Customers who build small handling and assembly machines want a ready-made table-top gantry with three straight axes (X, Y, Z). We will sell it bare: they fit the motors, sensors, controller and tool.

1. Volume: 100 a year. Works cost: at most 2,500 euros each. One-off tooling: at most 10,000 euros in all.
2. Travel: at least 400 x 380 mm level and 90 mm upright. Payload: 5 kg, tool included.
3. Speed at 3,000 rpm: 450 mm/s level, 220 mm/s upright. Return to a point within 0.05 mm under the same load.
4. Rated thrust: 1,440 N on the axis that carries the other two, 360 N on the second, 360 N upright. The tool face takes at most 360 N in any direction.
5. Level-axis servos: 50 mm pilot, four M4 on a 70 mm circle, shaft 14 x 30 mm, at most 400 W and 1.27 Nm each.
6. Upright-axis servo: 30 mm pilot, two M4 on a 46 mm circle, shaft 8 x 25 mm, 0.32 Nm, with brake, 120 mm long.
7. Space: 950 x 950 mm without the level motors, 480 mm high with the upright motor. Mass without motors: under 50 kg, for two people to lift.
8. Bench: nine M12 bolts on a 370 mm square grid.
9. Work 100 mm tall, standing on the machine's base, must pass under the upright axis.
10. Tools: four M5 on a 40 mm square, two 3 mm dowels 40 mm apart.
11. Three slot sensors an axis, 13.7 mm high, slot centre 7 mm above their mounting face, M3, adjustable.
12. Leads up to 16 mm thick must follow the moving axes, bent no tighter than 30 mm at their middle.
13. Dry indoor use. Small screws and chips fall from above. Greasing must not need covers removed.
14. We are a machining and sheet-metal shop. We cannot grind guideways, and our deburring drum takes nothing half a metre long.

The designer's answer:

**What the numbers demand**

1. **Lead and motors.** 450 mm/s at 50 rev/s needs at least 9 mm a turn. At 9 mm, a 1.27 Nm servo gives at most 2π·1.27/0.009 = 887 N, so one motor cannot supply 1,440 N. The first axis (Y) gets two.

2. **Screw, not belt.** A 20-tooth, 3 mm belt pulley moves 60 mm a turn and gives 2π·1.27/0.060 = 133 N, so it would need a gearbox. A rolled 16 mm ball screw with 10 mm lead gives 500 mm/s and, at 90 % efficiency, 2π·0.9·1.27/0.010 = 718 N. With a 13 mm root and 0.58 m between bearings it whirls at about 4,600 rpm if both ends only pivot, still above 3,000.

**One module, used three times**

3. **Layout.** Two Y modules stand 650 mm apart on posts and carry an X module as a bridge. Its carriage carries a short Z module. A driven Y on each side pushes both ends of the bridge.

4. **Same module for X.** X needs only half the thrust of one Y, but a smaller module would need its own body and cover dies. One type gives 300 modules a year from one set of dies and jigs, which serves the cost aim. It measures 665 x 102 x 65 mm.

5. **Guides.** We cannot grind raceways, so each module has two bought 12 mm rails with four blocks, against milled shoulders. The blocks stand 40 mm apart along the travel and 62 mm across.
   - Worst case: the tool runs onto a fixture at 360 N. Its face is 135 mm from the bridge's centre line, so the tipping moment is 49 Nm.
   - If one Y carriage takes it all: 49/0.040/2 = 613 N a block, plus 360/4 = 90 N.
   - The bridge's end moment is at most 4/27·360·0.65 = 35 Nm and adds 35/0.062/2 = 282 N.
   - The total is about 1 kN, against some 3.9 kN static rating.

6. **Screw supports.** Two opposed 7001 bearings hold the motor end. A 6000 floats at the tail, so the screw can grow. The bearing cap stands 0.6 mm off its housing, so it always clamps the outer rings. The coupling is rated at 6 Nm against 1.27 Nm.

7. **Falling screws.** A rigid cover shields the ball screw and rails from above. A gap of 4 mm to each wall stays open, outside the rails. The carriage reaches round it through a slot on each side. A pointed grease nozzle up to 8.5 mm across reaches the nut through the same slot.

**Height, and where the Z motor goes**

8. **Posts.** Lengths of 40 x 80 profile, 98 mm high between 12 mm plates, put the lowest point of Z 119 mm above the base.

9. **Z motor beside the body.** The top of the Z head block is 388 mm above the bench. A 120 mm motor in line would reach 508 mm. A toothed belt lets the motor hang beside the body, and the machine ends at 427 mm. The motor's pulley has 28 teeth and the screw's 30. Belt pull is 0.32/0.0134 = 24 N.

10. **Z drive.** With equal pulleys, a 10 mm screw with 5 mm lead would give 250 mm/s and 2π·0.9·0.32/0.005 = 362 N, which leaves only 2 N for belt loss and friction. The 28-tooth pulley makes this 250·28/30 = 233 mm/s and 362·30/28 = 388 N. It runs back under load, so the motor's brake must hold Z. One 12 mm rail with two blocks guides the slider, and a steel strip covers the channel. A side force of 360 N at the tool face, 36 mm above the blocks' middle, rolls the slider with 13 Nm, shared by two blocks rated at some 25 Nm each.

11. **Base.** 860 x 860 x 8 mm aluminium weighs 16 kg. A 12 mm plate would add 8 kg and bring the estimated 45 kg to 53. Steel 8 mm thick would weigh 46 kg alone.

**Keeping three axes square**

12. **Dowels.** Two reamed holes scatter in distance by more than a dowel's play. Where a pair of solid dowels sets a joint, both pins are pressed into one piece, and the other has a hole and a slot that points at it. Two 5 mm dowels, 80 mm apart, set X square to the main Y. The far end of X follows through clearance holes.

13. **Bridge stiffness.** The channel has about 170,000 mm⁴. The payload at mid-span bends it 50·650³/(48·69,000·170,000) = 0.024 mm. Twist is worse: with about 42,000 mm⁴ in torsion, 50 N at 135 mm turns it (6,750/2)·325/(26,000·42,000) = 0.001 rad, or 0.14 mm at the tool face. A payload centred further out adds to this. A closed section would resist this, but would leave no slots for the carriage.

**Stops, sensors and leads**

14. **Stops.** Polyurethane rings round the screws catch the carriages. Y's give an estimated 4.3 mm of their 6. X's are longer and cut its travel to 426 mm, so that the lowered Z slider stops short of the Y sensors.

15. **Sensors.** C-shaped rails take the sensors' square nuts along about 80 mm, between the rail's own two screws, at each end of travel. A steel flag on each moving part runs in their slots.

16. **Leads.** Two bought chains, 18 x 38 mm inside, lie in steel trays. They are laid out at 43 and 39 mm radius, and their links stop at 30 degrees, about 35 mm.

**Making, at 100 a year**

- Plates, blocks, carriages and the slider: milled 6061, anodised. No castings, since patterns would not pay.
- Module body, cover, sensor rail and Z body: extruded 6063. Only joint faces, seats, ends and holes are machined.
- Posts: T-slot profile, sawn and faced.
- Trays, flags, towing angles, end plates and strip clamps: laser-cut, bent where needed.
- Belt cover and Z end caps: nylon powder printing, which needs no mould.
- Spacers: turned and ground. Z strip: spring steel, cut to length.
- Base, module bodies, covers and trays are too long for the drum, so their edges are broken on the mill.
- Bought: screws, guides, bearings, couplings, belt, pulleys, chains, buffers, nipples and fasteners.

**Assembly and service**

1. Screw the rails, with their blocks, into each body.
2. Build each screw with nut, carriage, bearings, supports and coupling. Lower it in and screw it down.
3. Fit motor plate, end plate, sensor rails and flag.
4. Cover both Y modules, set them on their posts, and both sides on the base.
5. Fit the bridge plates. Lower X, with its two dowels, onto them, screw it down through its floor, then cover it.
6. Add the Z bracket and Z body, then slider, screw, bearing blocks and belt plate. Screw the slider to its guide blocks last, when the screw has lined it up.
7. Fit strip, table, belt and belt cover, then trays, chains and towing angles.

To reach a coupling, take off the end plate and the cover's four screws, and slide the cover back.

**Check against the brief**

- Volume: suited to 100 a year. Works cost and tooling: not costed; both must be added up from quotes before release. The shared module, few dies, bought guides and printed covers serve it.
- Travel: met, 450 x 426 x 100 mm between stops.
- Payload: met by the guides at 5 kg, with the twist given above.
- Speed: met, 500 and 233 mm/s.
- Return within 0.05 mm: to be tested. The screws are rolled, grade C7.
- Thrust: missed on Y by a few per cent; how many is to be tested. Calculated 1,436 N, from which guide and brush friction still come off. The next finer standard lead, 8 mm, gives only 400 mm/s, so will the buyer accept this? Met on X with a 1.27 Nm servo, which gives 718 N; one of 0.64 Nm gives 362 N, too little after friction. To be tested on Z: of the calculated 388 N, belt loss and friction may take 388 - 360 = 28 N.
- Motor faces: met on Y (50 mm pilot, four M4 on 70 mm, bore 14) and Z (30 mm pilot, two M4 on 46 mm, bore 8). Missed on X as delivered: its face fits, but the Y chain passes 37 mm in front. The Y towing angle must carry the chain's moving end over that servo; its height and the chain's length have to be worked out.
- Space: met, 862 x 860 x 427 mm throughout the travel. Mass: 45 kg estimated, to be weighed.
- Bench and tool patterns: met, with nine 14 mm holes on a 370 mm grid, and four M5 and two 3 mm holes at 40 mm. Work height: met, 119 mm.
- Sensors: met; their nuts slide in from the rail's end, with one of its screws out. Leads: met on Y and X, with 18 mm room and about 35 mm tightest bend. Missed on Z, which has no chain: the tool's lead needs a free loop. A third chain must carry it; its place, and the X travel it may cost, have to be worked out.
- Falling parts: missed in part. Ball screws and rails are covered, but chips can drop through the 4 mm gaps beside each level cover, and the Z strip's edges stay open. Brush strips must close both and leave Z's grease hole free; their drag on the carriages and the Z slider has to be tested.
- Greasing: met for the ball nuts as drawn, with a pointed nozzle; Z's is greased at its lower stop. To be tested for the level rails, which only a thin needle can reach through the side slots, for the Z rail, through Z's grease hole with the slider raised, and for the level nuts once brushes close these slots.
- Dry indoor use: met; aluminium is anodised, sheet steel zinc-plated or stainless.
- Shop limits: met; guideways are bought, and parts too long for the drum are deburred on the mill.

Other weak spots: the two Y motors must run synchronised. Together they can press a tool against an obstacle with four times the 360 N allowed at its face, a 1.27 Nm motor on X with twice, and Z, pushing down with its payload and slider, with 388 + 55 = 443 N, so the user must limit the torque of all four wherever the tool can meet an obstacle. Counting on no losses, that means each Y motor to 0.28 Nm (2·2π·0.28/0.010 = 352 N together), X to 0.57 Nm (358 N) and Z to 0.22 Nm (2π·0.22·30/28/0.005 = 296 N, plus 50 N of payload and some 5 N of slider, 351 N). These limits suffice only for a push straight along one axis. On an obstacle met aslant the three add up to √(352² + 358² + 351²) = 613 N, so wherever that can happen, each Y motor must be limited to 0.16 Nm (201 N together), X to 0.32 Nm (201 N) and Z to 0.11 Nm (148 + 55 = 203 N), which makes √(201² + 201² + 203²) = 349 N. At speed the moving masses add to the blow, so the highest approach speed has to be worked out before release. The motors can crush a hand as well, so our fitting instructions must state these limits and demand an interlocked guard. After a hard X stop at 360 N thrust the lowered slider clears the main Y's sensors by an estimated 1.6 mm; a 1.27 Nm servo, with twice that thrust and a heavier rotor, leaves less, so its stop has to be tested. Without a braked motor, Z sinks to its buffer, so it must be lowered there before its motor or belt comes off.

**What comes next**

1. Draw the raised Y towing angle with its chain, the third chain and the brushes, which the model that follows doesn't have yet. Its release waits for them.
2. Test thrust, return, greasing, brush drag and the hard X stop on a first gantry, get the buyer's answer on Y's thrust, add up works cost and tooling from quotes, and work out the highest approach speed, also before release.
3. Write the fitting instructions before the first delivery; the model can be released without them.

design.py (build123d, millimetres) builds the pieces and their assembly, and ends with product, the parts list, where each made piece names the folder of its shop programs. Part 1 of 3:

FILE: design.py
"""Table-top XYZ ball-screw gantry: two Y modules on posts, an X bridge and a short Z module.

It is built bare: the user fits the servo motors, sensors, leads and tool.
A module's pieces have x along the screw from the motor face, y across, and z up from its underside.
"""

from collections import defaultdict
from dataclasses import dataclass
from functools import cache
from itertools import accumulate
from math import cos, degrees, dist, pi, radians, sin, tan

from build123d import *


# Standard parts
PITCH = {3: 0.5, 4: 0.7, 5: 0.8, 6: 1, 8: 1.25}
TAP_DRILL = {3: 2.5, 4: 3.3, 5: 4.2, 6: 5, 8: 6.8}
CLEARANCE = {3: 3.4, 4: 4.5, 5: 5.5, 6: 6.6, 8: 9}
COUNTERBORE = {3: 6, 4: 7.5, 5: 10, 6: 11, 8: 14}
CAP_HEAD = {3: (5.5, 2.5), 4: (7, 3), 5: (8.5, 4), 6: (10, 5), 8: (13, 6)}  # ISO 4762: head, key
BUTTON_HEAD = {3: (5.7, 1.65, 2), 4: (7.6, 2.2, 2.5)}  # ISO 7380: head, height, key
SUNK_HEAD = {3: (6.72, 2), 4: (8.96, 2.5)}  # ISO 10642: head, key
LEAD_IN, EDGE_BREAK = 0.5, 0.3
SHAFT_PLAY, PRESS = 0.02, 0.02
JOURNAL_PRESS, SMALL_JOURNAL_PRESS = 0.01, 0.005  # ground bearing seats, m5 and k5
SLOT_PLAY, BEARING_FLOAT = 0.1, 1
DOWEL_SLOT_TRAVEL, DOWEL_SLOT_DEPTH = 1, 6  # of two dowels, one stands in a hole and the other in a slot
WASHER_M3, WASHER_M4 = (3.2, 7, 0.5), (4.3, 9, 0.8)  # ISO 7089
REAM_UP_TO, REAM_STOCK, REAM_RUN_OUT = 10, 0.2, 1
NIPPLE_FLATS, NIPPLE_HEAD, NIPPLE_THREAD = 7, 3, 5  # DIN 3405 A M6 funnel nipple, for a pointed nozzle
SENSOR_SLOT = 7  # EE-SX672 slot sensor: 13.7 high, with the middle of its 5 mm slot 7 off the rail

# Base and posts
BASE, BASE_T, BASE_CORNER = 860, 8, 1
BENCH_HOLE, BENCH_GRID = 14, 370
POST_X, POST_Y, POST_H = 40, 80, 98  # T-slot profile 4080, slot 8
POST_SLOT, POST_LIP, POST_SLOT_DEPTH = 8.2, 4.3, 12.2
PLATE_X, PLATE_T = 100, 12
PLATE_HOLES = (70, 86)
PLATE_SINK, POST_SINK, PLATE_DOWEL = 3.5, 8.5, 5
PLATE_SLOT_TRAVEL = 2  # each plate has a hole for one dowel and a slot for the other
HOLLOW_DOWEL = (8.3, 10, 6)  # round each M8, half in the post and half in its plate
MAIN_POSTS, SECOND_POSTS = (56, 599), (105, 555)  # along each Y module

# Horizontal module, the same for both Y axes and X
WIDTH, HEIGHT, AXIS = 102, 65, 34
MOTOR_PLATE_T, BODY_L, END_PLATE_T = 14, 648, 3.04
BODY_END = MOTOR_PLATE_T + BODY_L
WALL_H, WALL_T, WALL_EDGE, FLOOR_EDGE = 43, 6, 1.5, 1
FLUTE_DEPTH, FLUTE_R = 0.8, 3.5
FLOOR, RAIL_SEAT, LEDGE, CHANNEL = 8, 12, 14, 48  # inside of the body
COVER_W, COVER_FLAT, COVER_EAVE, COVER_EDGE, COVER_T = 82, 52, 57, 55, 3
COVER_SCREW_END, COVER_SCREW_SPAN, COVER_END_PLAY = 10, 32, 0.5
SIDE_HOLE_Z = 29
SENSOR_RAILS, SENSOR_RAIL_L, SENSOR_RAIL_SPAN = (144, 551), 100, 90
SENSOR_RAIL_W, SENSOR_RAIL_H, SENSOR_RAIL_BACK, SENSOR_RAIL_LIP = 10, 7, 2, 1.3
SENSOR_NUT_ROOM = 6  # the sensors' DIN 562 M3 square nuts slide in under the lips and cannot turn
HEAD_WAY_D, HEAD_WAY_DEPTH = 6.5, 2  # the heads of the rail's own screws pass through the lips
SIDE_HOLES = [x + s * SENSOR_RAIL_SPAN / 2 for x in SENSOR_RAILS for s in (-1, 1)]
PILOT, PILOT_DEPTH, MOTOR_PCD = 50, 4, 70  # 60 mm servo flange
COUPLING_ROOM = 42
FLOOR_PORT, WALL_PORT = (37, 7), (47.5, 19.5)  # end screws of the body, M4 and M3
TIE, TIE_SINK, FLOOR_PORT_SINK, WALL_PORT_SINK = 18.5, 8.5, 4.5, 3.5  # screws of the motor plate
BRIDGE_SCREWS_MAIN = [(x, s * 37) for x in (31, 44) for s in (-1, 1)]  # through the floor
BRIDGE_SCREWS_SUNK = [(646, s * 37) for s in (-1, 1)]
BRIDGE_SCREWS_PROUD = [(627, s * 17) for s in (-1, 1)]
BRIDGE_DOWELS = [(57, s * 40) for s in (-1, 1)]  # they hold X square to the main Y; its far end floats

# Guides: MGN12 rails with MGN12C blocks
RAIL_W, RAIL_H, RAIL_L, RAIL_PITCH, RAIL_SINK = 12, 8, 550, 25, 4.5
RAIL_START, RAIL_SPAN = 80, 62
BLOCK_L, BLOCK_W, BLOCK_H, BLOCK_GAP, BLOCK_HOLES, BLOCK_SPAN = 34.7, 27, 13, 3, (15, 20), 40
BLOCK_TOP = RAIL_SEAT + BLOCK_H

# Carriage
CARRIAGE_L, CARRIAGE_TOP, WING_T, WING_LOW = 90, 68, 9, 44.5
WING_HOLES, WING_SIDE_SPAN, WING_SIDE_Z, DOWEL = (70, 93), 20, 62, 4
DECK, SADDLE_W, BELLY_W, BELLY, BLOCK_SCREW_SEAT = 53, 88, 34.8, 15.5, 47

# Ball screw SFU1610 and its supports
SCREW_D, SCREW_LEAD, GROOVE_PITCH, BALL = 16, 10, 5, 3.2
NUT_D, NUT_L, NUT_FLANGE, NUT_FLATS, NUT_FLANGE_T, NUT_PCD = 28, 57, 48, 40, 10, 38  # DIN 69051 B
NUT_ANGLES, NIPPLE_ANGLE, OIL_HOLE = (-45, 0, 45, 135, 180, 225), 22.5, 2.5
NUT_TURN = -1  # aims the nipple through the side slot, which lets in a nozzle up to 8.5 across
FIXED_BEARING, FLOATING_BEARING = (12, 28, 8), (10, 26, 8)  # 7001 and 6000
HOUSING_L, TAIL_L, SUPPORT_W = 54, 20, 60
SUPPORT_TOP = HEIGHT - COVER_T
SUPPORT_SCREW_SPAN, SUPPORT_SCREW_SEAT, SUPPORT_DOWEL_SPAN = 41, 51.5, 52
HOUSING_END, TAIL_START = MOTOR_PLATE_T + HOUSING_L, BODY_END - TAIL_L
SUPPORT_SCREWS = (HOUSING_END - 10, TAIL_START + 5)
TAIL_DOWEL = [(TAIL_START + TAIL_L / 2, 0)]  # takes the buffer's blow into the floor
CAP_W, CAP_T, CAP_CORNER, CAP_RECESS, CAP_HOLES = 40, 6, 4, 3, 27
CAP_GAP = 0.6  # under each bearing cap, since a matched pair may be 0.5 narrower than its size
SHOULDER = HOUSING_END + CAP_RECESS
FIXED_START, FLOATING_START = SHOULDER - 2 * FIXED_BEARING[2], TAIL_START + 5
SPACER_D, SPACER_L = 17, 1.5
LOCK_NUTS = {12: (19, 8, 4), 8: (14, 6.5, 3)}  # RN12 and RN8: square, height, set screw
COUPLING_D, COUPLING_L, COUPLING_HUB, COUPLING_START, CLAMP_OFFSET = 39, 34, 14, 11, 12
MOTOR_SHAFT, SCREW_TIP_D, SCREW_START = 14, 10, 31

# Buffers of 90 Shore A polyurethane. At 500 mm/s and rated thrust Y's give 4.3 mm of 6, and X's 4.5 and 6.1 mm;
# X's are longer, so that the lowered Z slider stops short of the sensors on both Y modules
Y_BUFFERS, X_BUFFERS = (14, 14), (20, 32)  # lengths, on the carriage and on the tail block
BUFFER_BORE, BUFFER_D, BUFFER_SEAT, BUFFER_POCKET_D, BUFFER_POCKET = 19, 28, 2, 32, 6
NEAR_BUFFER, FAR_BUFFER = BUFFER_POCKET + BUFFER_SEAT - CARRIAGE_L / 2, TAIL_START + BUFFER_SEAT  # their backs

# Layout
Y_FACE, MAIN_Y, GAUGE = 126, 117, 650
X_OVERHANG = 20  # the X motor face lies outside the main Y's centre line
Y_POSE, X_POSE = 453, 555  # carriage centres along their modules
MOUNT_T, MOUNT_SINK, BRIDGE_PLATE_L = 10, 5.5, 96

# Z bracket
FOOT_BACK, UPRIGHT_T, UPRIGHT_ABOVE = 74, 12, 99
UPRIGHT_BELOW = 71
GUSSET, GUSSET_T, GUSSET_LAND = 70, 10, 10
GUSSET_ALONG, GUSSET_UP, FOOT_SCREW_SPAN, FOOT_DOWEL_SPAN = (15, 42), (26, 52), 70, 24  # screws and dowels

# Z module: its x points down from the top of the head block
Z_RISE = 112  # top of the head block over the X carriage
Z_WIDTH, Z_WALL_H, Z_STRIP_SEAT = 54, 33, 37
Z_HEAD_T, Z_HEAD_H, Z_BODY_L, Z_TAIL_T = 10, 50, 243, 8
Z_AXIS, Z_BODY_END = Z_HEAD_H / 2, Z_HEAD_T + Z_BODY_L
Z_WALL_T, Z_FLOOR, Z_SPIGOT_W, Z_SPIGOT_L, Z_SPIGOT_LOW = 8, 7, 32, 9, 8.5
Z_MOUNT_ROWS, Z_MOUNT_SPAN, Z_MOUNT_SEAT = (35, 105, 175), 46, 28
Z_MOUNT_DOWELS = [(55, -Z_MOUNT_SPAN / 2), (155, Z_MOUNT_SPAN / 2)]  # they set Z plumb on the upright
Z_PORTS = [(s * Z_MOUNT_SPAN / 2, z) for z in (5, 29.5) for s in (-1, 1)]
Z_PORT_SINK, Z_END_DOWEL = 3.5, 3
Z_END_DOWELS = [(s * Z_MOUNT_SPAN / 2, 22) for s in (-1, 1)]  # they set both bearing blocks on the guide
Z_RAIL_L, Z_RAIL_START, Z_RAIL_SEAT, Z_RAIL_GROOVE = 200, 42, 5, 13
Z_BLOCKS, Z_BLOCK_STEP, Z_BLOCK_SCREW_SEAT = (-5, 30.5), -23, 31  # along the slider, below its nut
Z_BLOCK_TOP = Z_RAIL_SEAT + BLOCK_H
Z_SIDE_HOLE_Z, Z_SPARE_HOLES = 18, (17.5, 131.5)
Z_SENSOR_RAILS = (88, 190)  # on the side away from the motor
Z_NIPPLE, Z_NIPPLE_ROOM, Z_NOZZLE_HOLE = -33, 12, 10  # along the slider; greased at its lower stop
SLIDER_L, SLIDER_WAY = 100, 11.5
TABLE_L, SLIDER_W, SLIDER_WING_T, TABLE_SEAT, TABLE_T = 90, 68, 3, 39, 10
SLIDER_GAP, TABLE_HOLES, TABLE_SINK, TABLE_DOWEL = 0.5, (76, 60), 4, 3
TOOL_HOLES = (40, 40)  # four M5 and two 3 H7
END_CAP_L, END_CAP_SPAN, END_CAP_SEAT = 17, 40, 4
STRIP_T, CLAMP_T, CLAMP_L, CLAMP_SPAN = 0.8, 1.52, 8, 24
CLAMPS = (Z_HEAD_T + 5, Z_BODY_END + Z_TAIL_T / 2)
Z_SCREW_D, Z_LEAD, Z_BALL, Z_COLLAR_D, Z_SCREW_WAY = 10, 5, 2, 11.5, 12.5
Z_NUT_D, Z_NUT_L, Z_NUT_FLANGE, Z_NUT_FLANGE_T, Z_NUT_PCD = 20, 30, 32, 5, 26
Z_NUT_FLATS, Z_NUT_ANGLES = 21, (-30, 30, 150, 210)
Z_FIXED_BEARING, Z_FLOATING_BEARING = (8, 22, 7), (6, 15, 5)  # 708 and 696
Z_FIXED_START, Z_FLOATING_START = -2, 247
Z_SHOULDER = Z_FIXED_START + 2 * Z_FIXED_BEARING[2]
Z_CAP_W, Z_CAP_T, Z_CAP_CORNER, Z_CAP_HOLES = 28, 5, 6, 20
Z_SPACER_D = 12
Z_BUFFER = (13, 20, 12)  # it gives 4.4 mm when the rated load runs back down the whole stroke
Z_HIGH_BUFFER, Z_LOW_BUFFER = Z_HEAD_T + Z_SPIGOT_L - BUFFER_SEAT, Z_BODY_END - Z_SPIGOT_L + BUFFER_SEAT  # their backs
Z_LOW_STOP = Z_LOW_BUFFER - Z_BUFFER[2] - SLIDER_L / 2
Z_HIGH_STOP = Z_HIGH_BUFFER + Z_BUFFER[2] + Z_NUT_FLANGE_T + SLIDER_L / 2

# Belt housing: z up from the top of the head block, about the Z screw
BELT_PLATE_L, BELT_PLATE_T, BELT_CORNER = 104, 10, 1.5
BELT_PLATE_MIDDLE = (0, (Z_WIDTH - BELT_PLATE_L) / 2)
LID_H, LID_WALL, LID_LEDGE, LID_DRAFT, LID_ROUND, LID_NOTCH, LID_CROWN_R = 29, 2, 10, 2, 3.5, 3.4, 150
LID_HOLES = (42, 96)
BELT_PITCH, BELT_L, BELT_W, BELT_BACK = 3, 201, 9, 1.26  # 3GT
PULLEY_TEETH = {6: 30, 8: 28}  # by bore; 28 on the motor raise Z's thrust from 362 to 388 N, before losses
TENSION_SCREWS = [(x, s * 21.5) for x in (-10.5, 10.5) for s in (-1, 1)]  # a key passes inside the belt
TENSION_TRAVEL, TENSION_SINK, Z_CAP_ROOM = 1.5, 4, 37
BELT_CENTRES = (BELT_L - sum(PULLEY_TEETH.values()) / 2 * BELT_PITCH) / 2
PULLEY_D = {bore: teeth * BELT_PITCH / pi - 0.76 for bore, teeth in PULLEY_TEETH.items()}
PULLEY_Z, PULLEY_HUB_D, PULLEY_HUB_L, PULLEY_FLANGE, PULLEY_L = 11, 24, 8, 32, 20
PULLEY_SEAT, PULLEY_SLIT, PULLEY_CLAMP = 6, 1, (7.5, 3.5)
Z_PILOT, Z_PILOT_DEPTH, Z_MOTOR_PCD, Z_MOTOR_SHAFT, Z_SHAFT_WAY = 30, 3, 46, 8, 20  # 40 mm servo flange
KEYWAYS = {6: (2, 1.2, 1), 8: (3, 1.8, 1.4)}  # DIN 6885 by shaft: width, depth in the shaft and in the hub
KEY_L, KEY_Z = 10, 24

# Cable chains 18 x 38, trays, towing angles and flags
LINK_PITCH, CHAIN_W, CHAIN_H, CHAIN_ROOM_W, CHAIN_ROOM_H = 18, 52, 25, 38, 18
LINK_BAR, LINK_EYE, LINK_PLAY, LINK_BEND, LINK_BACK_BEND = 10, 16.4, 0.2, 30, 3
LINK_PIN, LINK_PIN_L = 7, 0.7  # the pins snap into blind eyes
BAR_LATCH, BAR_LATCH_SPAN, BAR_PANEL = (6, 1.5, 1), 30, (4, 18, 0.4)  # latch slots and panel of each cross bar
CHAIN_END_L, CHAIN_END_HOLE, CHAIN_END_SPAN, CHAIN_END_FOOT, CHAIN_END_WINDOW = 26, 20, 45, 5, 5
TRAY_L, TRAY_W, TRAY_H, TRAY_T, TRAY_START, TRAY_LOW = 596, 68, 22, 1.52, 19, 15
TRAY_SLOT_END, TRAY_HOLE, TRAY_CORNER = 12, 4, 4
CHAIN_OFFSET = 32  # chain centre from the module's side
ANGLE_T, ANGLE_CORNER = 2.28, 4
Y_ANGLE_TOP, Y_ANGLE_SHELF, Y_ANGLE_ARM, Y_ANGLE_SCREWS, Y_TOW = 24, 42, 30, (13, 24), 34
X_ANGLE_TOP, X_ANGLE_LOW, X_ANGLE_W, X_TOW = 29, 7, 40, -6
ANGLE_REACH = 2 * CHAIN_OFFSET
Y_LINKS, Y_CHAIN_R, X_LINKS, X_CHAIN_R = 45, 43, 41, 39
FLAG_T, FLAG_W, FLAG_FOOT, FLAG_STEP, FLAG_DROP, FLAG_CORNER = 1.21, 10, 30, 13, 29, 2
FLAG_REACH = SENSOR_RAIL_H - FLUTE_DEPTH + SENSOR_SLOT
Z_FLAG_DROP, Z_FLAG_SLEEVE = 22, (3.2, 6, 6)

WAYS = {"+X": (1, 0, 0), "-X": (-1, 0, 0), "+Y": (0, 1, 0), "-Y": (0, -1, 0), "+Z": (0, 0, 1), "-Z": (0, 0, -1)}
STANDING = (Align.CENTER, Align.CENTER, Align.MIN)
HANGING = (Align.CENTER, Align.CENTER, Align.MAX)


# Patterns and holes


def pair(span):
    return (-span / 2, span / 2)


def corners(along, across):
    return [(a, b) for a in pair(along) for b in pair(across)]


def on_circle(pcd, angles, centre=(0, 0)):
    return [(centre[0] + pcd / 2 * cos(radians(a)), centre[1] + pcd / 2 * sin(radians(a))) for a in angles]


def both_sides(points):
    """A half outline and its mirror image about the upright centre line."""
    return [*points, *[(-y, z) for y, z in reversed(points)]]


@dataclass
class Holes:
    """Like holes in the face that looks along `face` at `level`; `spots` are their other two coordinates."""

    face: str
    level: float
    spots: list
    d: float
    depth: float
    through: bool = True
    fit: bool = False  # H7, with a lead-in
    tap: float = 0
    tap_depth: float = 0
    sink_d: float = 0
    sink_depth: float = 0
    cone_d: float = 0
    far_lead_in: bool = False  # the pin comes in from the other side
    travel: float = 0  # a slot is this much longer than wide
    toward: tuple = ()  # the spot that the slot points at

    @property
    def reamed(self):
        return self.fit and self.d <= REAM_UP_TO

    @property
    def drill(self):
        return round(self.d - REAM_STOCK, 1) if self.reamed else self.d

    def on_face(self, spot):
        k = "XYZ".index(self.face[1])
        return (*spot[:k], self.level, *spot[k:])

    @property
    def mouths(self):
        return [self.on_face(spot) for spot in self.spots]

    def slot(self, wider=0):
        """The slot's outline on its face."""
        middle = Vector(self.mouths[0])
        with BuildSketch(Plane(middle, Vector(self.on_face(self.toward)) - middle, WAYS[self.face])) as outline:
            SlotCenterToCenter(self.travel, self.d + 2 * wider)
        return outline.sketch


def tapped(face, level, spots, m, depth, through=False):
    drilled = depth if through else depth + 2 * PITCH[m]
    return Holes(face, level, spots, TAP_DRILL[m], drilled, through, tap=m, tap_depth=depth)


def cleared(face, level, spots, m, depth, sink=0):
    return Holes(face, level, spots, CLEARANCE[m], depth, sink_d=COUNTERBORE[m] if sink else 0, sink_depth=sink)


def countersunk(face, level, spots, m, depth):
    return Holes(face, level, spots, CLEARANCE[m], depth, cone_d=SUNK_HEAD[m][0])


def fitted(face, level, spots, d, depth, through=False, far_lead_in=False):
    return Holes(face, level, spots, d, depth, through, fit=True, far_lead_in=far_lead_in)


def slotted(face, level, dowels, d, travel=DOWEL_SLOT_TRAVEL):
    """A blind slot for the second of two dowels. It points at the first, so that their distance may scatter."""
    return Holes(face, level, dowels[1:], d + SHAFT_PLAY, DOWEL_SLOT_DEPTH, False, travel=travel, toward=dowels[0])


def buffer_seat(face, level, spots, d):
    return Holes(face, level, spots, d + SLOT_PLAY, BUFFER_SEAT, False)


def rail_holes(length):
    spots = [(RAIL_PITCH * (k + 0.5), 0) for k in range(length // RAIL_PITCH)]
    return cleared("+Z", RAIL_H, spots, 3, RAIL_H, RAIL_SINK)


def cut_holes(groups):
    """Cuts the holes in the part that is being built."""
    for holes in groups:
        if holes.travel:
            extrude(holes.slot(), amount=-holes.depth, mode=Mode.SUBTRACT)
            extrude(holes.slot(LEAD_IN), amount=-LEAD_IN, taper=45, mode=Mode.SUBTRACT)
            continue
        with Locations(*[Plane(mouth, z_dir=WAYS[holes.face]) for mouth in holes.mouths]):
            if holes.sink_d:
                CounterBoreHole(holes.d / 2, holes.sink_d / 2, holes.sink_depth, holes.depth)
            elif holes.cone_d:
                CounterSinkHole(holes.d / 2, holes.cone_d / 2, holes.depth, 90)
            else:
                Hole(holes.d / 2, holes.depth)
            if holes.fit:
                Cone(holes.d / 2, holes.d / 2 + LEAD_IN, LEAD_IN, align=HANGING, mode=Mode.SUBTRACT)
            if holes.far_lead_in:
                with Locations((0, 0, -holes.depth)):
                    Cone(holes.d / 2 + LEAD_IN, holes.d / 2, LEAD_IN, align=STANDING, mode=Mode.SUBTRACT)
            if holes.tap:
                Hole(holes.tap / 2, holes.tap_depth)
            if holes.reamed and not holes.through:
                Hole(holes.drill / 2, holes.depth + REAM_RUN_OUT)


def turned_steps(steps):
    """Adds a stepped shaft along x: (diameter, from, to) for each step."""
    for d, start, end in steps:
        with BuildSketch(Plane.YZ.offset(start)) as step:
            Circle(d / 2)
        extrude(step.sketch, amount=end - start)


# Base and posts

POST_PLACES = [(Y_FACE + x, y) for y, row in ((MAIN_Y, MAIN_POSTS), (MAIN_Y + GAUGE, SECOND_POSTS)) for x in row]
POST_CORES = [(0, y) for y in pair(POST_Y - POST_X)]
PLATE_DOWELS = [(x, 0) for x in pair(PLATE_HOLES[0])]
BENCH_ROWS = [BASE / 2 + k * BENCH_GRID for k in (-1, 0, 1)]
FOOT_SPOTS = [(x + a, y + b) for x, y in POST_PLACES for a, b in corners(*PLATE_HOLES)]
BASE_PLATE_HOLES = {
    "bench": Holes("+Z", BASE_T, [(x, y) for x in BENCH_ROWS for y in BENCH_ROWS], BENCH_HOLE, BASE_T),
    "feet": tapped("+Z", BASE_T, FOOT_SPOTS, 6, BASE_T, True),
    # The main side stands on two dowels, in one foot's hole and the other's slot; the second follows it
    "dowels": fitted("+Z", BASE_T, [(x + a, y) for (x, y), (a, _) in zip(POST_PLACES, PLATE_DOWELS)],
                     PLATE_DOWEL - PRESS, BASE_T, True),
}


@cache
def make_base_plate():
    with BuildPart() as plate:
        Box(BASE, BASE, BASE_T, align=Align.MIN)
        fillet(plate.edges().filter_by(Axis.Z), BASE_CORNER)
        cut_holes(BASE_PLATE_HOLES.values())
    return plate.part


POST_PLATE_HOLES = {
    "corners": cleared("+Z", PLATE_T, corners(*PLATE_HOLES), 6, PLATE_T, PLATE_SINK),
    "dowel": fitted("-Z", 0, PLATE_DOWELS[:1], PLATE_DOWEL, PLATE_T, True),
    "dowel slot": slotted("-Z", 0, PLATE_DOWELS, PLATE_DOWEL, PLATE_SLOT_TRAVEL),
    "post screws": Holes("-Z", 0, POST_CORES, COUNTERBORE[8], POST_SINK, False),
    "hollow dowels": fitted("+Z", PLATE_T, POST_CORES, HOLLOW_DOWEL[1], PLATE_T - POST_SINK, True),
}


@cache
def make_post_plate():
    """The foot of a post and, turned over, its cap."""
    with BuildPart() as plate:
        Box(PLATE_X, WIDTH, PLATE_T, align=STANDING)
        cut_holes(POST_PLATE_HOLES.values())
    return plate.part


POST_ENDS = {"-Z": 0, "+Z": POST_H}
POST_THREADS = {face: tapped(face, z, POST_CORES, 8, 20) for face, z in POST_ENDS.items()}
POST_SEATS = {face: fitted(face, z, POST_CORES, HOLLOW_DOWEL[1] - PRESS, HOLLOW_DOWEL[2] / 2)
              for face, z in POST_ENDS.items()}


def post_section():
    slot = [(4.5, -POST_SLOT_DEPTH), (10, -6.7), (10, -POST_LIP), (POST_SLOT / 2, -POST_LIP), (POST_SLOT / 2, 1)]
    ends = [Location((0, s * POST_Y / 2), 90 - s * 90) for s in (-1, 1)]
    sides = [Location((s * POST_X / 2, y), -s * 90) for s in (-1, 1) for _, y in POST_CORES]
    with BuildSketch() as section:
        RectangleRounded(POST_X, POST_Y, 1.5)
        with Locations(*ends, *sides):
            Polygon(*both_sides(slot), align=None, mode=Mode.SUBTRACT)
        with Locations(*POST_CORES):
            Circle(TAP_DRILL[8] / 2, mode=Mode.SUBTRACT)
        # Hollows in the corners and between the cores
        with GridLocations(POST_X - 10, POST_Y - 10, 2, 2):
            RectangleRounded(5.5, 5.5, 1, mode=Mode.SUBTRACT)
        hollow = [(4.5, -12), (12, -4.5), (17, -4.5), (17, 4.5), (12, 4.5), (4.5, 12)]
        Polygon(*both_sides(hollow), align=None, mode=Mode.SUBTRACT)
    return section.sketch


@cache
def make_post():
    with BuildPart() as post:
        extrude(post_section(), amount=POST_H)
        cut_holes([*POST_THREADS.values(), *POST_SEATS.values()])
    return post.part


# Horizontal module


def wall_outside(low=0):
    side = WIDTH / 2
    return [(side - FLOOR_EDGE + low, low), (side, FLOOR_EDGE), (side, WALL_H - WALL_EDGE), (side - WALL_EDGE, WALL_H)]


def cut_flutes():
    """Cuts the shallow flute, in which the sensor rails lie, from both sides of the sketch that is being built."""
    with Locations(*[(y, SIDE_HOLE_Z) for y in pair(WIDTH + 2 * (FLUTE_R - FLUTE_DEPTH))]):
        SlotCenterToCenter(SENSOR_RAIL_W, 2 * FLUTE_R, rotation=90, mode=Mode.SUBTRACT)


def body_section(stock=0):
    """The body's profile; `stock` is what the extrusion leaves on the faces that are milled."""
    wall, shoulder, channel = WIDTH / 2 - WALL_T, (RAIL_SPAN + RAIL_W) / 2 - stock, CHANNEL / 2 - stock
    ledge = [(wall, WALL_H), (wall, LEDGE), (shoulder, LEDGE)]
    seat = [(shoulder, RAIL_SEAT + stock), (channel, RAIL_SEAT + stock), (channel, FLOOR + stock)]
    with BuildSketch() as section:
        Polygon(*both_sides(wall_outside(-stock) + ledge + seat), align=None)
        cut_flutes()
    return section.sketch


FLOOR_PORTS, WALL_PORTS = both_sides([FLOOR_PORT]), both_sides([WALL_PORT])
SUPPORT_SPOTS = [(x, y) for x in SUPPORT_SCREWS for y in pair(SUPPORT_SCREW_SPAN)]
COVER_SPOTS = [(x, y) for x in (MOTOR_PLATE_T + COVER_SCREW_END, BODY_END - COVER_SCREW_END)
               for y in pair(COVER_SCREW_SPAN)]
RAIL_SPOTS = [(RAIL_START + x, y) for y in pair(RAIL_SPAN) for x, _ in rail_holes(RAIL_L).spots]
BODY_HOLES = {
    "rails": tapped("+Z", RAIL_SEAT, RAIL_SPOTS, 3, 7.5),
    "supports": tapped("-Z", 0, SUPPORT_SPOTS, 4, FLOOR, True),
    "bridge, sunk": cleared("+Z", LEDGE, BRIDGE_SCREWS_MAIN + BRIDGE_SCREWS_SUNK, 5, LEDGE, LEDGE - FLOOR),
    "bridge, proud": cleared("+Z", FLOOR, BRIDGE_SCREWS_PROUD, 5, FLOOR),
    "posts": tapped("-Z", 0, [(x + a, b) for x in MAIN_POSTS + SECOND_POSTS for a, b in corners(*PLATE_HOLES)], 6, 9),
    "dowels": fitted("-Z", 0, [(x + a, b) for x in MAIN_POSTS for a, b in PLATE_DOWELS],
                     PLATE_DOWEL - PRESS, FLOOR, True),
    "bridge dowels": fitted("-Z", 0, BRIDGE_DOWELS, PLATE_DOWEL - PRESS, 7),
    "tail dowel": fitted("+Z", FLOOR, TAIL_DOWEL, PLATE_DOWEL - PRESS, FLOOR, True),
    **{face: tapped(face, y, [(x, SIDE_HOLE_Z) for x in SIDE_HOLES], 3, WALL_T - FLUTE_DEPTH, True)
       for face, y in zip(("-Y", "+Y"), pair(WIDTH - 2 * FLUTE_DEPTH))},
    "floor, motor end": tapped("-X", MOTOR_PLATE_T, FLOOR_PORTS, 4, 8),
    "walls, motor end": tapped("-X", MOTOR_PLATE_T, WALL_PORTS, 3, 6.5),
    "floor, far end": tapped("+X", BODY_END, FLOOR_PORTS, 4, 6.5),
    "walls, far end": tapped("+X", BODY_END, WALL_PORTS, 3, 6.5),
}


@cache
def make_module_body():
    with BuildPart() as body:
        with BuildSketch(Plane.YZ.offset(MOTOR_PLATE_T)):
            add(body_section())
        extrude(amount=BODY_L)
        cut_holes(BODY_HOLES.values())
    return body.part


def cover_section():
    outside = [(COVER_W / 2, COVER_EDGE), (COVER_W / 2, COVER_EAVE), (COVER_FLAT / 2, HEIGHT)]
    inside = [(COVER_FLAT / 2, SUPPORT_TOP), (COVER_W / 2 - 2, COVER_EDGE)]
    with BuildSketch() as section:
        Polygon(*both_sides(inside + outside), align=None)
    return section.sketch


COVER_HOLES = {"screws": countersunk("+Z", HEIGHT, COVER_SPOTS, 3, COVER_T)}


@cache
def make_module_cover():
    """With the end plate off, it slides out from under what the carriage carries."""
    with BuildPart() as cover:
        with BuildSketch(Plane.YZ.offset(MOTOR_PLATE_T + COVER_END_PLAY)):
            add(cover_section())
        extrude(amount=BODY_L - 2 * COVER_END_PLAY)
        cut_holes(COVER_HOLES.values())
    return cover.part


def end_outline():
    """Both end plates follow the body and the cover."""
    roof = [(COVER_W / 2, WALL_H), (COVER_W / 2, COVER_EAVE), (COVER_FLAT / 2, HEIGHT)]
    with BuildSketch() as outline:
        Polygon(*both_sides(wall_outside() + roof), align=None)
        cut_flutes()
        fillet([v for v in outline.vertices() if dist((abs(v.X), v.Y), roof[0]) < 0.01], FLUTE_R)
    return outline.sketch


ON_AXIS = [(0, AXIS)]
TIE_SPOTS = [(TIE, AXIS - TIE), (-TIE, AXIS + TIE)]
SUPPORT_DOWELS = [(y, AXIS) for y in pair(SUPPORT_DOWEL_SPAN)]
MOTOR_PLATE_HOLES = {
    "coupling": Holes("-X", 0, ON_AXIS, COUPLING_ROOM, MOTOR_PLATE_T),
    "pilot": fitted("-X", 0, ON_AXIS, PILOT, PILOT_DEPTH),
    "motor": tapped("-X", 0, on_circle(MOTOR_PCD, range(45, 360, 90), (0, AXIS)), 4, MOTOR_PLATE_T, True),
    "housing": cleared("-X", 0, TIE_SPOTS, 4, MOTOR_PLATE_T, TIE_SINK),
    "floor": cleared("-X", 0, FLOOR_PORTS, 4, MOTOR_PLATE_T, FLOOR_PORT_SINK),
    "walls": cleared("-X", 0, WALL_PORTS, 3, MOTOR_PLATE_T, WALL_PORT_SINK),
    "dowel": fitted("+X", MOTOR_PLATE_T, SUPPORT_DOWELS[:1], DOWEL, 5.5),
    "dowel slot": slotted("+X", MOTOR_PLATE_T, SUPPORT_DOWELS, DOWEL),
}


@cache
def make_motor_plate():
    with BuildPart() as plate:
        with BuildSketch(Plane.YZ):
            add(end_outline())
        extrude(amount=MOTOR_PLATE_T)
        cut_holes(MOTOR_PLATE_HOLES.values())
    return plate.part


END_PLATE_HOLES = {
    "floor": cleared("+Z", END_PLATE_T, FLOOR_PORTS, 4, END_PLATE_T),
    "walls": cleared("+Z", END_PLATE_T, WALL_PORTS, 3, END_PLATE_T),
}


@cache
def make_end_plate():
    with BuildPart() as plate:
        extrude(end_outline(), amount=END_PLATE_T)
        cut_holes(END_PLATE_HOLES.values())
    return plate.part


def support_outline():
    """Housing and tail block stand on a tongue in the body's channel and carry the cover"""
    tongue, side, under = CHANNEL / 2 - 0.03, SUPPORT_W / 2, RAIL_SEAT + 3
    foot = [(tongue - LEAD_IN, FLOOR), (tongue, FLOOR + LEAD_IN), (tongue, under), (side, under + 10)]
    with BuildSketch() as outline:
        Polygon(*both_sides([*foot, (side, SUPPORT_TOP - 4), (side - 5, SUPPORT_TOP)]), align=None)
        fillet([v for v in outline.vertices() if v.Y == under], 9)
    return outline.sketch


CAP_SPOTS = [(y, AXIS + z) for y, z in corners(CAP_HOLES, CAP_HOLES)]
CLAMP_SCREWS = (COUPLING_HUB / 2, COUPLING_L - COUPLING_HUB / 2)
HOUSING_HOLES = {
    "coupling": Holes("-X", MOTOR_PLATE_T, ON_AXIS, COUPLING_ROOM, COUPLING_L, False),
    "lock nut": Holes("+X", HOUSING_END, ON_AXIS, FIXED_BEARING[1] - 4, HOUSING_L - COUPLING_L),
    "bearings": fitted("+X", HOUSING_END, ON_AXIS, FIXED_BEARING[1], HOUSING_END - FIXED_START),
    "cap": tapped("+X", HOUSING_END, CAP_SPOTS, 4, 7.5),
    "motor plate": tapped("-X", MOTOR_PLATE_T, TIE_SPOTS, 4, 8),
    "dowels": fitted("-X", MOTOR_PLATE_T, SUPPORT_DOWELS, DOWEL - PRESS, 5),
    "body": cleared("+Z", SUPPORT_TOP, SUPPORT_SPOTS[:2], 4, SUPPORT_TOP - FLOOR, SUPPORT_TOP - SUPPORT_SCREW_SEAT),
    "cover": tapped("+Z", SUPPORT_TOP, COVER_SPOTS[:2], 3, 6),
    # A key reaches the coupling's two clamp screws from above, with the cover slid back
    "key ways": Holes("+Z", SUPPORT_TOP, [(COUPLING_START + x, CLAMP_OFFSET) for x in CLAMP_SCREWS], 5, 14),
}


@cache
def make_bearing_housing():
    with BuildPart() as housing:
        with BuildSketch(Plane.YZ.offset(MOTOR_PLATE_T)):
            add(support_outline())
        extrude(amount=HOUSING_L)
        cut_holes(HOUSING_HOLES.values())
    return housing.part


TAIL_HOLES = {
    "screw": Holes("+X", BODY_END, ON_AXIS, SCREW_D + 2, TAIL_L),
    "bearing": fitted("+X", BODY_END, ON_AXIS, FLOATING_BEARING[1], BODY_END - FLOATING_START + BEARING_FLOAT),
    "body": cleared("+Z", SUPPORT_TOP, SUPPORT_SPOTS[2:], 4, SUPPORT_TOP - FLOOR, SUPPORT_TOP - SUPPORT_SCREW_SEAT),
    "cover": tapped("+Z", SUPPORT_TOP, COVER_SPOTS[2:], 3, 6),
    "buffer": buffer_seat("-X", TAIL_START, ON_AXIS, BUFFER_D),
    "dowel": fitted("-Z", FLOOR, TAIL_DOWEL, PLATE_DOWEL, 5.5),
}


@cache
def make_tail_block():
    with BuildPart() as block:
        with BuildSketch(Plane.YZ.offset(TAIL_START)):
            add(support_outline())
        extrude(amount=TAIL_L)
        cut_holes(TAIL_HOLES.values())
    return block.part


BEARING_CAP_HOLES = {
    "ball screw": Holes("-Z", CAP_GAP, [(0, 0)], SCREW_D + 4, CAP_T - CAP_GAP),
    "bearing": fitted("-Z", CAP_GAP, [(0, 0)], FIXED_BEARING[1], CAP_RECESS - CAP_GAP),
    "screws": countersunk("+Z", CAP_T, corners(CAP_HOLES, CAP_HOLES), 4, CAP_T - CAP_GAP),  # tightened to 1 Nm
}


def bearing_cap(width, top, corner, holes):
    """It clamps the outer rings together, which gives the pair its ground-in preload; z = 0 is the housing's face."""
    with BuildPart() as cap:
        with BuildSketch(Plane.XY.offset(CAP_GAP)):
            RectangleRounded(width, width, corner)
        extrude(amount=top - CAP_GAP)
        cut_holes(holes.values())
    return cap.part


@cache
def make_bearing_cap():
    return bearing_cap(CAP_W, CAP_T, CAP_CORNER, BEARING_CAP_HOLES)


BLOCK_SPOTS = [(x + a, y + b) for x, y in corners(BLOCK_SPAN, RAIL_SPAN) for a, b in corners(*BLOCK_HOLES)]
NUT_SPOTS = on_circle(NUT_PCD, [angle + NUT_TURN for angle in NUT_ANGLES], (0, AXIS))
WING_DOWELS = [(0, y) for y in pair(WING_HOLES[1])]
WING_SIDE_SPOTS = [(x, WING_SIDE_Z) for x in pair(WING_SIDE_SPAN)]
CARRIAGE_HOLES = {
    "blocks": cleared("+Z", CARRIAGE_TOP, BLOCK_SPOTS, 3, CARRIAGE_TOP - BLOCK_TOP, CARRIAGE_TOP - BLOCK_SCREW_SEAT),
    "wings": tapped("+Z", CARRIAGE_TOP, corners(*WING_HOLES), 5, 13),
    "dowels": fitted("+Z", CARRIAGE_TOP, WING_DOWELS, DOWEL - PRESS, 5),
    "screw": Holes("+X", CARRIAGE_L / 2, ON_AXIS, SCREW_D + 2, CARRIAGE_L),
    "nut seat": fitted("+X", CARRIAGE_L / 2, ON_AXIS, NUT_D, NUT_L - NUT_FLANGE_T + 1),
    "nut": tapped("+X", CARRIAGE_L / 2, NUT_SPOTS, 5, 11.2),
    "room to bulge": Holes("-X", -CARRIAGE_L / 2, ON_AXIS, BUFFER_POCKET_D, BUFFER_POCKET, False),
    "buffer": buffer_seat("-X", NEAR_BUFFER - BUFFER_SEAT, ON_AXIS, BUFFER_D),
    **{face: tapped(face, y, WING_SIDE_SPOTS, 3, WING_T, True) for face, y in zip(("-Y", "+Y"), pair(WIDTH))},
}


@cache
def make_carriage():
    """It sits on four blocks, holds the nut in its belly, and reaches round the cover with two wings."""
    belly = [(BELLY_W / 2, BELLY), (BELLY_W / 2, BLOCK_TOP), (SADDLE_W / 2, BLOCK_TOP), (SADDLE_W / 2, WING_LOW)]
    wing = [(WIDTH / 2, WING_LOW), (WIDTH / 2, CARRIAGE_TOP), (WIDTH / 2 - WING_T, CARRIAGE_TOP)]
    with BuildPart() as carriage:
        with BuildSketch(Plane.YZ):
            Polygon(*both_sides([*belly, *wing, (WIDTH / 2 - WING_T, DECK)]), align=None)
        extrude(amount=CARRIAGE_L / 2, both=True)
        cut_holes(CARRIAGE_HOLES.values())
    return carriage.part


def ring(bore, outside, length, edge=0):
    with BuildPart() as part:
        with BuildSketch():
            Circle(outside / 2)
            Circle(bore / 2, mode=Mode.SUBTRACT)
        extrude(amount=length)
        if edge:
            chamfer(part.edges().filter_by(GeomType.CIRCLE), edge)
    return part.part


SPACER, Z_SPACER = (FIXED_BEARING[0] + 0.1, SPACER_D, SPACER_L), (Z_FIXED_BEARING[0] + 0.1, Z_SPACER_D, SPACER_L)


@cache
def make_spacer():
    return ring(*SPACER)


def sensor_rail_section():
    half, top, mouth, room = SENSOR_RAIL_W / 2, SENSOR_RAIL_H, CLEARANCE[3] / 2, SENSOR_NUT_ROOM / 2
    slot = [(mouth, top), (mouth, top - SENSOR_RAIL_LIP), (room, top - SENSOR_RAIL_LIP), (room, SENSOR_RAIL_BACK)]
    with BuildSketch() as section:
        Polygon(*both_sides([(half, 0), (half, top), *slot]), align=None)
    return section.sketch


SENSOR_RAIL_SPOTS = [(x, 0) for x in pair(SENSOR_RAIL_SPAN)]
SENSOR_RAIL_HOLES = {
    "heads": Holes("+Z", SENSOR_RAIL_H, SENSOR_RAIL_SPOTS, HEAD_WAY_D, HEAD_WAY_DEPTH, False),
    "screws": cleared("+Z", SENSOR_RAIL_BACK, SENSOR_RAIL_SPOTS, 3, SENSOR_RAIL_BACK),
}


@cache
def make_sensor_rail():
    with BuildPart() as rail:
        with BuildSketch(Plane.YZ):
            add(sensor_rail_section())
        extrude(amount=SENSOR_RAIL_L / 2, both=True)
        cut_holes(SENSOR_RAIL_HOLES.values())
    return rail.part


def bent_section(middle, thickness):
    """Sheet along a middle line of square bends, each with an inside radius of one thickness."""
    with BuildSketch() as section:
        with BuildLine():
            FilletPolyline(*middle, radius=1.5 * thickness)
        trace(line_width=thickness)
    return section.sketch


FLAG_HOLES = {"screws": cleared("+Y", FLAG_T, [(x, 0) for x in pair(WING_SIDE_SPAN)], 3, FLAG_T)}


@cache
def make_flag():
    """Its foot lies on a wing at y = 0; the vane steps out over the sensor rails, into the sensors' slots."""
    t = FLAG_T
    middle = [(t / 2, FLAG_W / 2), (t / 2, -FLAG_STEP), (FLAG_REACH, -FLAG_STEP), (FLAG_REACH, -FLAG_DROP)]
    with BuildPart() as flag:
        with BuildSketch(Plane.YZ):
            add(bent_section(middle, t))
        extrude(amount=FLAG_W / 2, both=True)
        with BuildSketch(Plane.XZ):
            RectangleRounded(FLAG_FOOT, FLAG_W, FLAG_CORNER)
        extrude(amount=-t)
        cut_holes(FLAG_HOLES.values())
    return flag.part


Z_FLAG_HOLES = {"screws": cleared("+Z", FLAG_T, FLAG_HOLES["screws"].spots, 3, FLAG_T)}


@cache
def make_z_flag():
    """It is flat, and stands off the table's side on two sleeves, in line with the sensors' slots."""
    with BuildPart() as flag:
        with BuildSketch():
            RectangleRounded(FLAG_FOOT, FLAG_W, FLAG_CORNER)
            Rectangle(FLAG_W, Z_FLAG_DROP, align=(Align.CENTER, Align.MIN))
        extrude(amount=FLAG_T)
        cut_holes(Z_FLAG_HOLES.values())
    return flag.part


# Bridge plates and Z bracket

X_DOWELS = [(-y, x - X_OVERHANG) for x, y in BRIDGE_DOWELS]
MAIN_BRIDGE_HOLES = {
    "wings": cleared("+Z", MOUNT_T, corners(*WING_HOLES), 5, MOUNT_T, MOUNT_SINK),
    "dowel": fitted("-Z", 0, WING_DOWELS[:1], DOWEL, MOUNT_T, True),
    "dowel slot": slotted("-Z", 0, WING_DOWELS, DOWEL),
    "bridge": tapped("+Z", MOUNT_T, [(-y, x - X_OVERHANG) for x, y in BRIDGE_SCREWS_MAIN], 5, MOUNT_T, True),
    "bridge dowel": fitted("+Z", MOUNT_T, X_DOWELS[:1], PLATE_DOWEL, MOUNT_T, True),
    "bridge dowel slot": slotted("+Z", MOUNT_T, X_DOWELS, PLATE_DOWEL),
    "angle": tapped("+X", BRIDGE_PLATE_L / 2, [(y - WIDTH / 2, MOUNT_T / 2) for y in Y_ANGLE_SCREWS], 4, 9.5),
}
SECOND_BRIDGE_HOLES = {
    "wings": MAIN_BRIDGE_HOLES["wings"],
    "dowels": fitted("-Z", 0, WING_DOWELS, DOWEL, MOUNT_T, True),
    "bridge": tapped("+Z", MOUNT_T, [(-y, x - X_OVERHANG - GAUGE) for x, y in BRIDGE_SCREWS_SUNK + BRIDGE_SCREWS_PROUD],
                     5, MOUNT_T, True),
}


def bridge_plate(holes):
    with BuildPart() as plate:
        Box(BRIDGE_PLATE_L, WIDTH, MOUNT_T, align=STANDING)
        cut_holes(holes.values())
    return plate.part


@cache
def make_main_bridge_plate():
    return bridge_plate(MAIN_BRIDGE_HOLES)


@cache
def make_second_bridge_plate():
    return bridge_plate(SECOND_BRIDGE_HOLES)


FOOT_SCREWS = [(y, MOUNT_T / 2) for y in pair(FOOT_SCREW_SPAN)]
FOOT_DOWELS = [(y, MOUNT_T / 2) for y in pair(FOOT_DOWEL_SPAN)]
FOOT_WING_DOWELS = [(y, x) for x, y in WING_DOWELS]
Z_FOOT_HOLES = {
    "wings": cleared("+Z", MOUNT_T, corners(*reversed(WING_HOLES)), 5, MOUNT_T, MOUNT_SINK),
    "wing dowel": fitted("-Z", 0, FOOT_WING_DOWELS[:1], DOWEL, MOUNT_T, True),
    "wing dowel slot": slotted("-Z", 0, FOOT_WING_DOWELS, DOWEL),
    "gusset": cleared("-Z", 0, [(FOOT_BACK - x, 0) for x in GUSSET_ALONG], 5, MOUNT_T, MOUNT_SINK),
    "upright": tapped("+X", FOOT_BACK, FOOT_SCREWS, 5, 13),
    "upright dowels": fitted("+X", FOOT_BACK, FOOT_DOWELS, DOWEL - PRESS, 5),
}


@cache
def make_z_foot():
    """It lies across the X carriage, with x toward the upright."""
    with BuildPart() as foot:
        with Locations(((FOOT_BACK - WIDTH / 2) / 2, 0, 0)):
            Box(FOOT_BACK + WIDTH / 2, CARRIAGE_L, MOUNT_T, align=STANDING)
        cut_holes(Z_FOOT_HOLES.values())
    return foot.part


Z_MOUNT_SPOTS = [(x, y) for x in Z_MOUNT_ROWS for y in pair(Z_MOUNT_SPAN)]
Z_UPRIGHT_HOLES = {
    "bracket": cleared("+X", UPRIGHT_T, FOOT_SCREWS + [(0, MOUNT_T + z) for z in GUSSET_UP], 5, UPRIGHT_T, MOUNT_SINK),
    "dowel": fitted("-X", 0, FOOT_DOWELS[:1], DOWEL, UPRIGHT_T, True),
    "dowel slot": slotted("-X", 0, FOOT_DOWELS, DOWEL),
    "Z body": tapped("+X", UPRIGHT_T, [(y, Z_RISE - x) for x, y in Z_MOUNT_SPOTS], 3, UPRIGHT_T, True),
    "Z dowels": fitted("+X", UPRIGHT_T, [(y, Z_RISE - x) for x, y in Z_MOUNT_DOWELS], DOWEL - PRESS, 5),
}


@cache
def make_z_upright():
    with BuildPart() as upright:
        with Locations((UPRIGHT_T / 2, 0, -UPRIGHT_BELOW)):
            Box(UPRIGHT_T, CARRIAGE_L, UPRIGHT_BELOW + UPRIGHT_ABOVE, align=STANDING)
        cut_holes(Z_UPRIGHT_HOLES.values())
    return upright.part


GUSSET_HOLES = {
    "foot": tapped("-Y", 0, [(x, 0) for x in GUSSET_ALONG], 5, 13),
    "upright": tapped("-X", 0, [(y, 0) for y in GUSSET_UP], 5, 13),
}


@cache
def make_gusset():
    with BuildPart() as gusset:
        with BuildSketch():
            Polygon((0, 0), (GUSSET, 0), (GUSSET, GUSSET_LAND), (GUSSET_LAND, GUSSET), (0, GUSSET), align=None)
        extrude(amount=GUSSET_T / 2, both=True)
        cut_holes(GUSSET_HOLES.values())
    return gusset.part


# Z module


def z_body_section(stock=0):
    """A channel; `stock` is what the extrusion leaves on its back."""
    side, wall = Z_WIDTH / 2, Z_WIDTH / 2 - Z_WALL_T
    outside = [(side - FLOOR_EDGE - stock, -stock), (side, FLOOR_EDGE), (side, Z_WALL_H)]
    with BuildSketch() as section:
        Polygon(*both_sides([*outside, (wall, Z_WALL_H), (wall, Z_FLOOR)]), align=None)
    return section.sketch

Z_RAIL_SPOTS = [(Z_RAIL_START + x, y) for x, y in rail_holes(Z_RAIL_L).spots]
Z_SENSOR_SPOTS = [(x + a, Z_SIDE_HOLE_Z) for x in Z_SENSOR_RAILS for a in pair(SENSOR_RAIL_SPAN)]
Z_BODY_HOLES = {
    "upright": cleared("+Z", Z_WALL_H, Z_MOUNT_SPOTS, 3, Z_WALL_H, Z_WALL_H - Z_MOUNT_SEAT),
    "upright dowel": fitted("-Z", 0, Z_MOUNT_DOWELS[:1], DOWEL, 5.5),
    "upright dowel slot": slotted("-Z", 0, Z_MOUNT_DOWELS, DOWEL),
    "rail": tapped("-Z", 0, Z_RAIL_SPOTS, 3, Z_RAIL_SEAT, True),
    "sensor rails": tapped("+Y", Z_WIDTH / 2, Z_SENSOR_SPOTS, 3, Z_WALL_T, True),
    "spare": tapped("-Y", -Z_WIDTH / 2, [(x, Z_SIDE_HOLE_Z) for x in Z_SPARE_HOLES], 3, Z_WALL_T, True),
    # The nozzle meets the slider's nipple here, and with the slider raised, the rail
    "grease": Holes("-Y", -Z_WIDTH / 2, [(Z_LOW_STOP + Z_NIPPLE, Z_AXIS)], Z_NOZZLE_HOLE, Z_WALL_T),
    "head": tapped("-X", Z_HEAD_T, Z_PORTS, 3, 9.5),
    "tail": tapped("+X", Z_BODY_END, Z_PORTS, 3, 9.5),
    "head dowels": fitted("-X", Z_HEAD_T, Z_END_DOWELS, Z_END_DOWEL - PRESS, 5),
    "tail dowels": fitted("+X", Z_BODY_END, Z_END_DOWELS, Z_END_DOWEL - PRESS, 5),
}


@cache
def make_z_body():
    with BuildPart() as body:
        with BuildSketch(Plane.YZ.offset(Z_HEAD_T)):
            add(z_body_section())
        extrude(amount=Z_BODY_L)
        with Locations((Z_HEAD_T, -RAIL_W / 2, Z_RAIL_SEAT)):  # the rail lies against one flank of its groove
            Box(Z_BODY_L, Z_RAIL_GROOVE, Z_FLOOR, align=Align.MIN, mode=Mode.SUBTRACT)
        cut_holes(Z_BODY_HOLES.values())
    return body.part


ON_Z_AXIS = [(0, Z_AXIS)]
Z_HEAD_HOLES = {
    "screw": Holes("-X", 0, ON_Z_AXIS, Z_SCREW_WAY, Z_HEAD_T + Z_SPIGOT_L),
    "relief": Holes("-X", 0, ON_Z_AXIS, Z_FIXED_BEARING[1] - 3, Z_SHOULDER + 2, False),
    "bearings": fitted("-X", 0, ON_Z_AXIS, Z_FIXED_BEARING[1], Z_SHOULDER),
    "body": cleared("-X", 0, Z_PORTS, 3, Z_HEAD_T, Z_PORT_SINK),
    "dowel": fitted("-X", 0, Z_END_DOWELS[:1], Z_END_DOWEL, Z_HEAD_T, True, far_lead_in=True),
    "dowel slot": slotted("+X", Z_HEAD_T, Z_END_DOWELS, Z_END_DOWEL),
    "buffer": buffer_seat("+X", Z_HEAD_T + Z_SPIGOT_L, ON_Z_AXIS, Z_BUFFER[1]),
    "cap": tapped("-X", 0, [(y, Z_AXIS + z) for y, z in corners(Z_CAP_HOLES, Z_CAP_HOLES)], 3, 7),
    "belt plate": tapped("-X", 0, [(y, Z_AXIS + x) for x, y in TENSION_SCREWS], 3, 7),
    "clamp": tapped("+Z", Z_STRIP_SEAT, [(CLAMPS[0], y) for y in pair(CLAMP_SPAN)], 3, 6.5),
}


@cache
def make_z_head_block():
    with BuildPart() as block:
        with Locations((Z_HEAD_T / 2, 0, 0)):
            Box(Z_HEAD_T, Z_WIDTH, Z_HEAD_H, align=STANDING)
        chamfer(block.edges().filter_by(Axis.X), BELT_CORNER)
        with Locations((Z_HEAD_T + Z_SPIGOT_L / 2, 0, Z_SPIGOT_LOW)):
            Box(Z_SPIGOT_L, Z_SPIGOT_W, Z_STRIP_SEAT - Z_SPIGOT_LOW, align=STANDING)
        cut_holes(Z_HEAD_HOLES.values())
    return block.part


Z_BEARING_CAP_HOLES = {
    "lock nut": Holes("-Z", CAP_GAP, [(0, 0)], Z_FIXED_BEARING[1] - 3, Z_CAP_T - CAP_GAP),
    "bearing": fitted("-Z", CAP_GAP, [(0, 0)], Z_FIXED_BEARING[1], -Z_FIXED_START - CAP_GAP),
    "screws": cleared("+Z", Z_CAP_T, corners(Z_CAP_HOLES, Z_CAP_HOLES), 3, Z_CAP_T - CAP_GAP),  # tightened to 0.4 Nm
}


@cache
def make_z_bearing_cap():
    return bearing_cap(Z_CAP_W, Z_CAP_T, Z_CAP_CORNER, Z_BEARING_CAP_HOLES)


Z_END = Z_BODY_END + Z_TAIL_T
Z_TAIL_HOLES = {
    "body": cleared("+X", Z_END, Z_PORTS, 3, Z_TAIL_T, Z_PORT_SINK),
    "dowel": fitted("-X", Z_BODY_END, Z_END_DOWELS[:1], Z_END_DOWEL, Z_TAIL_T, True),
    "dowel slot": slotted("-X", Z_BODY_END, Z_END_DOWELS, Z_END_DOWEL),
    "buffer": buffer_seat("-X", Z_BODY_END - Z_SPIGOT_L, ON_Z_AXIS, Z_BUFFER[1]),
    "screw": Holes("-X", Z_LOW_BUFFER, ON_Z_AXIS, Z_SCREW_WAY, 10, False),
    "bearing": fitted("-X", Z_LOW_BUFFER, ON_Z_AXIS, Z_FLOATING_BEARING[1],
                      Z_FLOATING_START + Z_FLOATING_BEARING[2] + BEARING_FLOAT - Z_LOW_BUFFER),
    "clamp": tapped("+Z", Z_STRIP_SEAT, [(CLAMPS[1], y) for y in pair(CLAMP_SPAN)], 3, 6.5),
}


@cache
def make_z_tail_block():
    with BuildPart() as block:
        with Locations((Z_BODY_END + Z_TAIL_T / 2, 0, 0)):
            Box(Z_TAIL_T, Z_WIDTH, Z_STRIP_SEAT, align=STANDING)
        chamfer(block.edges().filter_by(Axis.X), 1)
        with Locations((Z_BODY_END - Z_SPIGOT_L / 2, 0, Z_SPIGOT_LOW)):
            Box(Z_SPIGOT_L, Z_SPIGOT_W, Z_STRIP_SEAT - Z_SPIGOT_LOW, align=STANDING)
        cut_holes(Z_TAIL_HOLES.values())
    return block.part


SLIDER_CORE_W, SLIDER_LOW = Z_WIDTH - 2 * (Z_WALL_T + SLIDER_GAP), Z_RAIL_SEAT + RAIL_H + SLIDER_GAP
SLIDER_WING, STRIP_WAY = Z_WALL_H + SLIDER_GAP, Z_WIDTH + 2 * SLIDER_GAP
SLIDER_DECK = SLIDER_WING + SLIDER_WING_T
Z_NUT_SPOTS = on_circle(Z_NUT_PCD, Z_NUT_ANGLES, (0, Z_AXIS))
Z_BLOCK_SPOTS = [(x + a, b) for x in Z_BLOCKS for a, b in corners(*BLOCK_HOLES)]
TABLE_DOWELS = [(0, y) for y in pair(TABLE_HOLES[1])]
GREASE_WAY = (SLIDER_CORE_W - Z_NUT_D) / 2 + 1
Z_SLIDER_HOLES = {
    "blocks": cleared("+Z", SLIDER_DECK, Z_BLOCK_SPOTS, 3, SLIDER_DECK - Z_BLOCK_TOP, SLIDER_DECK - Z_BLOCK_SCREW_SEAT),
    "table": tapped("+Z", TABLE_SEAT, corners(*TABLE_HOLES), 3, TABLE_SEAT - SLIDER_WING, True),
    "dowels": fitted("+Z", TABLE_SEAT, TABLE_DOWELS, TABLE_DOWEL - PRESS, TABLE_SEAT - SLIDER_WING, True),
    "nipple": Holes("-Y", -SLIDER_CORE_W / 2, [(Z_NIPPLE, Z_AXIS)], TAP_DRILL[6], GREASE_WAY, tap=6,
                    tap_depth=GREASE_WAY, sink_d=Z_NIPPLE_ROOM, sink_depth=NIPPLE_HEAD),
    "screw": Holes("-X", -SLIDER_L / 2, ON_Z_AXIS, SLIDER_WAY, SLIDER_L),
    "nut seat": fitted("-X", -SLIDER_L / 2, ON_Z_AXIS, Z_NUT_D, Z_NUT_L - Z_NUT_FLANGE_T + 1),
    "nut": tapped("-X", -SLIDER_L / 2, Z_NUT_SPOTS, 3, 8),
}


def slider_outline():
    """The wings are as long as the table; the core runs on under both end caps."""
    notch = (SLIDER_L - TABLE_L) / 2
    with BuildSketch() as outline:
        Rectangle(SLIDER_L, SLIDER_W)
        with GridLocations(SLIDER_L + 2 * notch, SLIDER_W, 2, 2):
            RectangleRounded(4 * notch, SLIDER_W - Z_WIDTH + 2 * notch, notch, mode=Mode.SUBTRACT)
    return outline.sketch
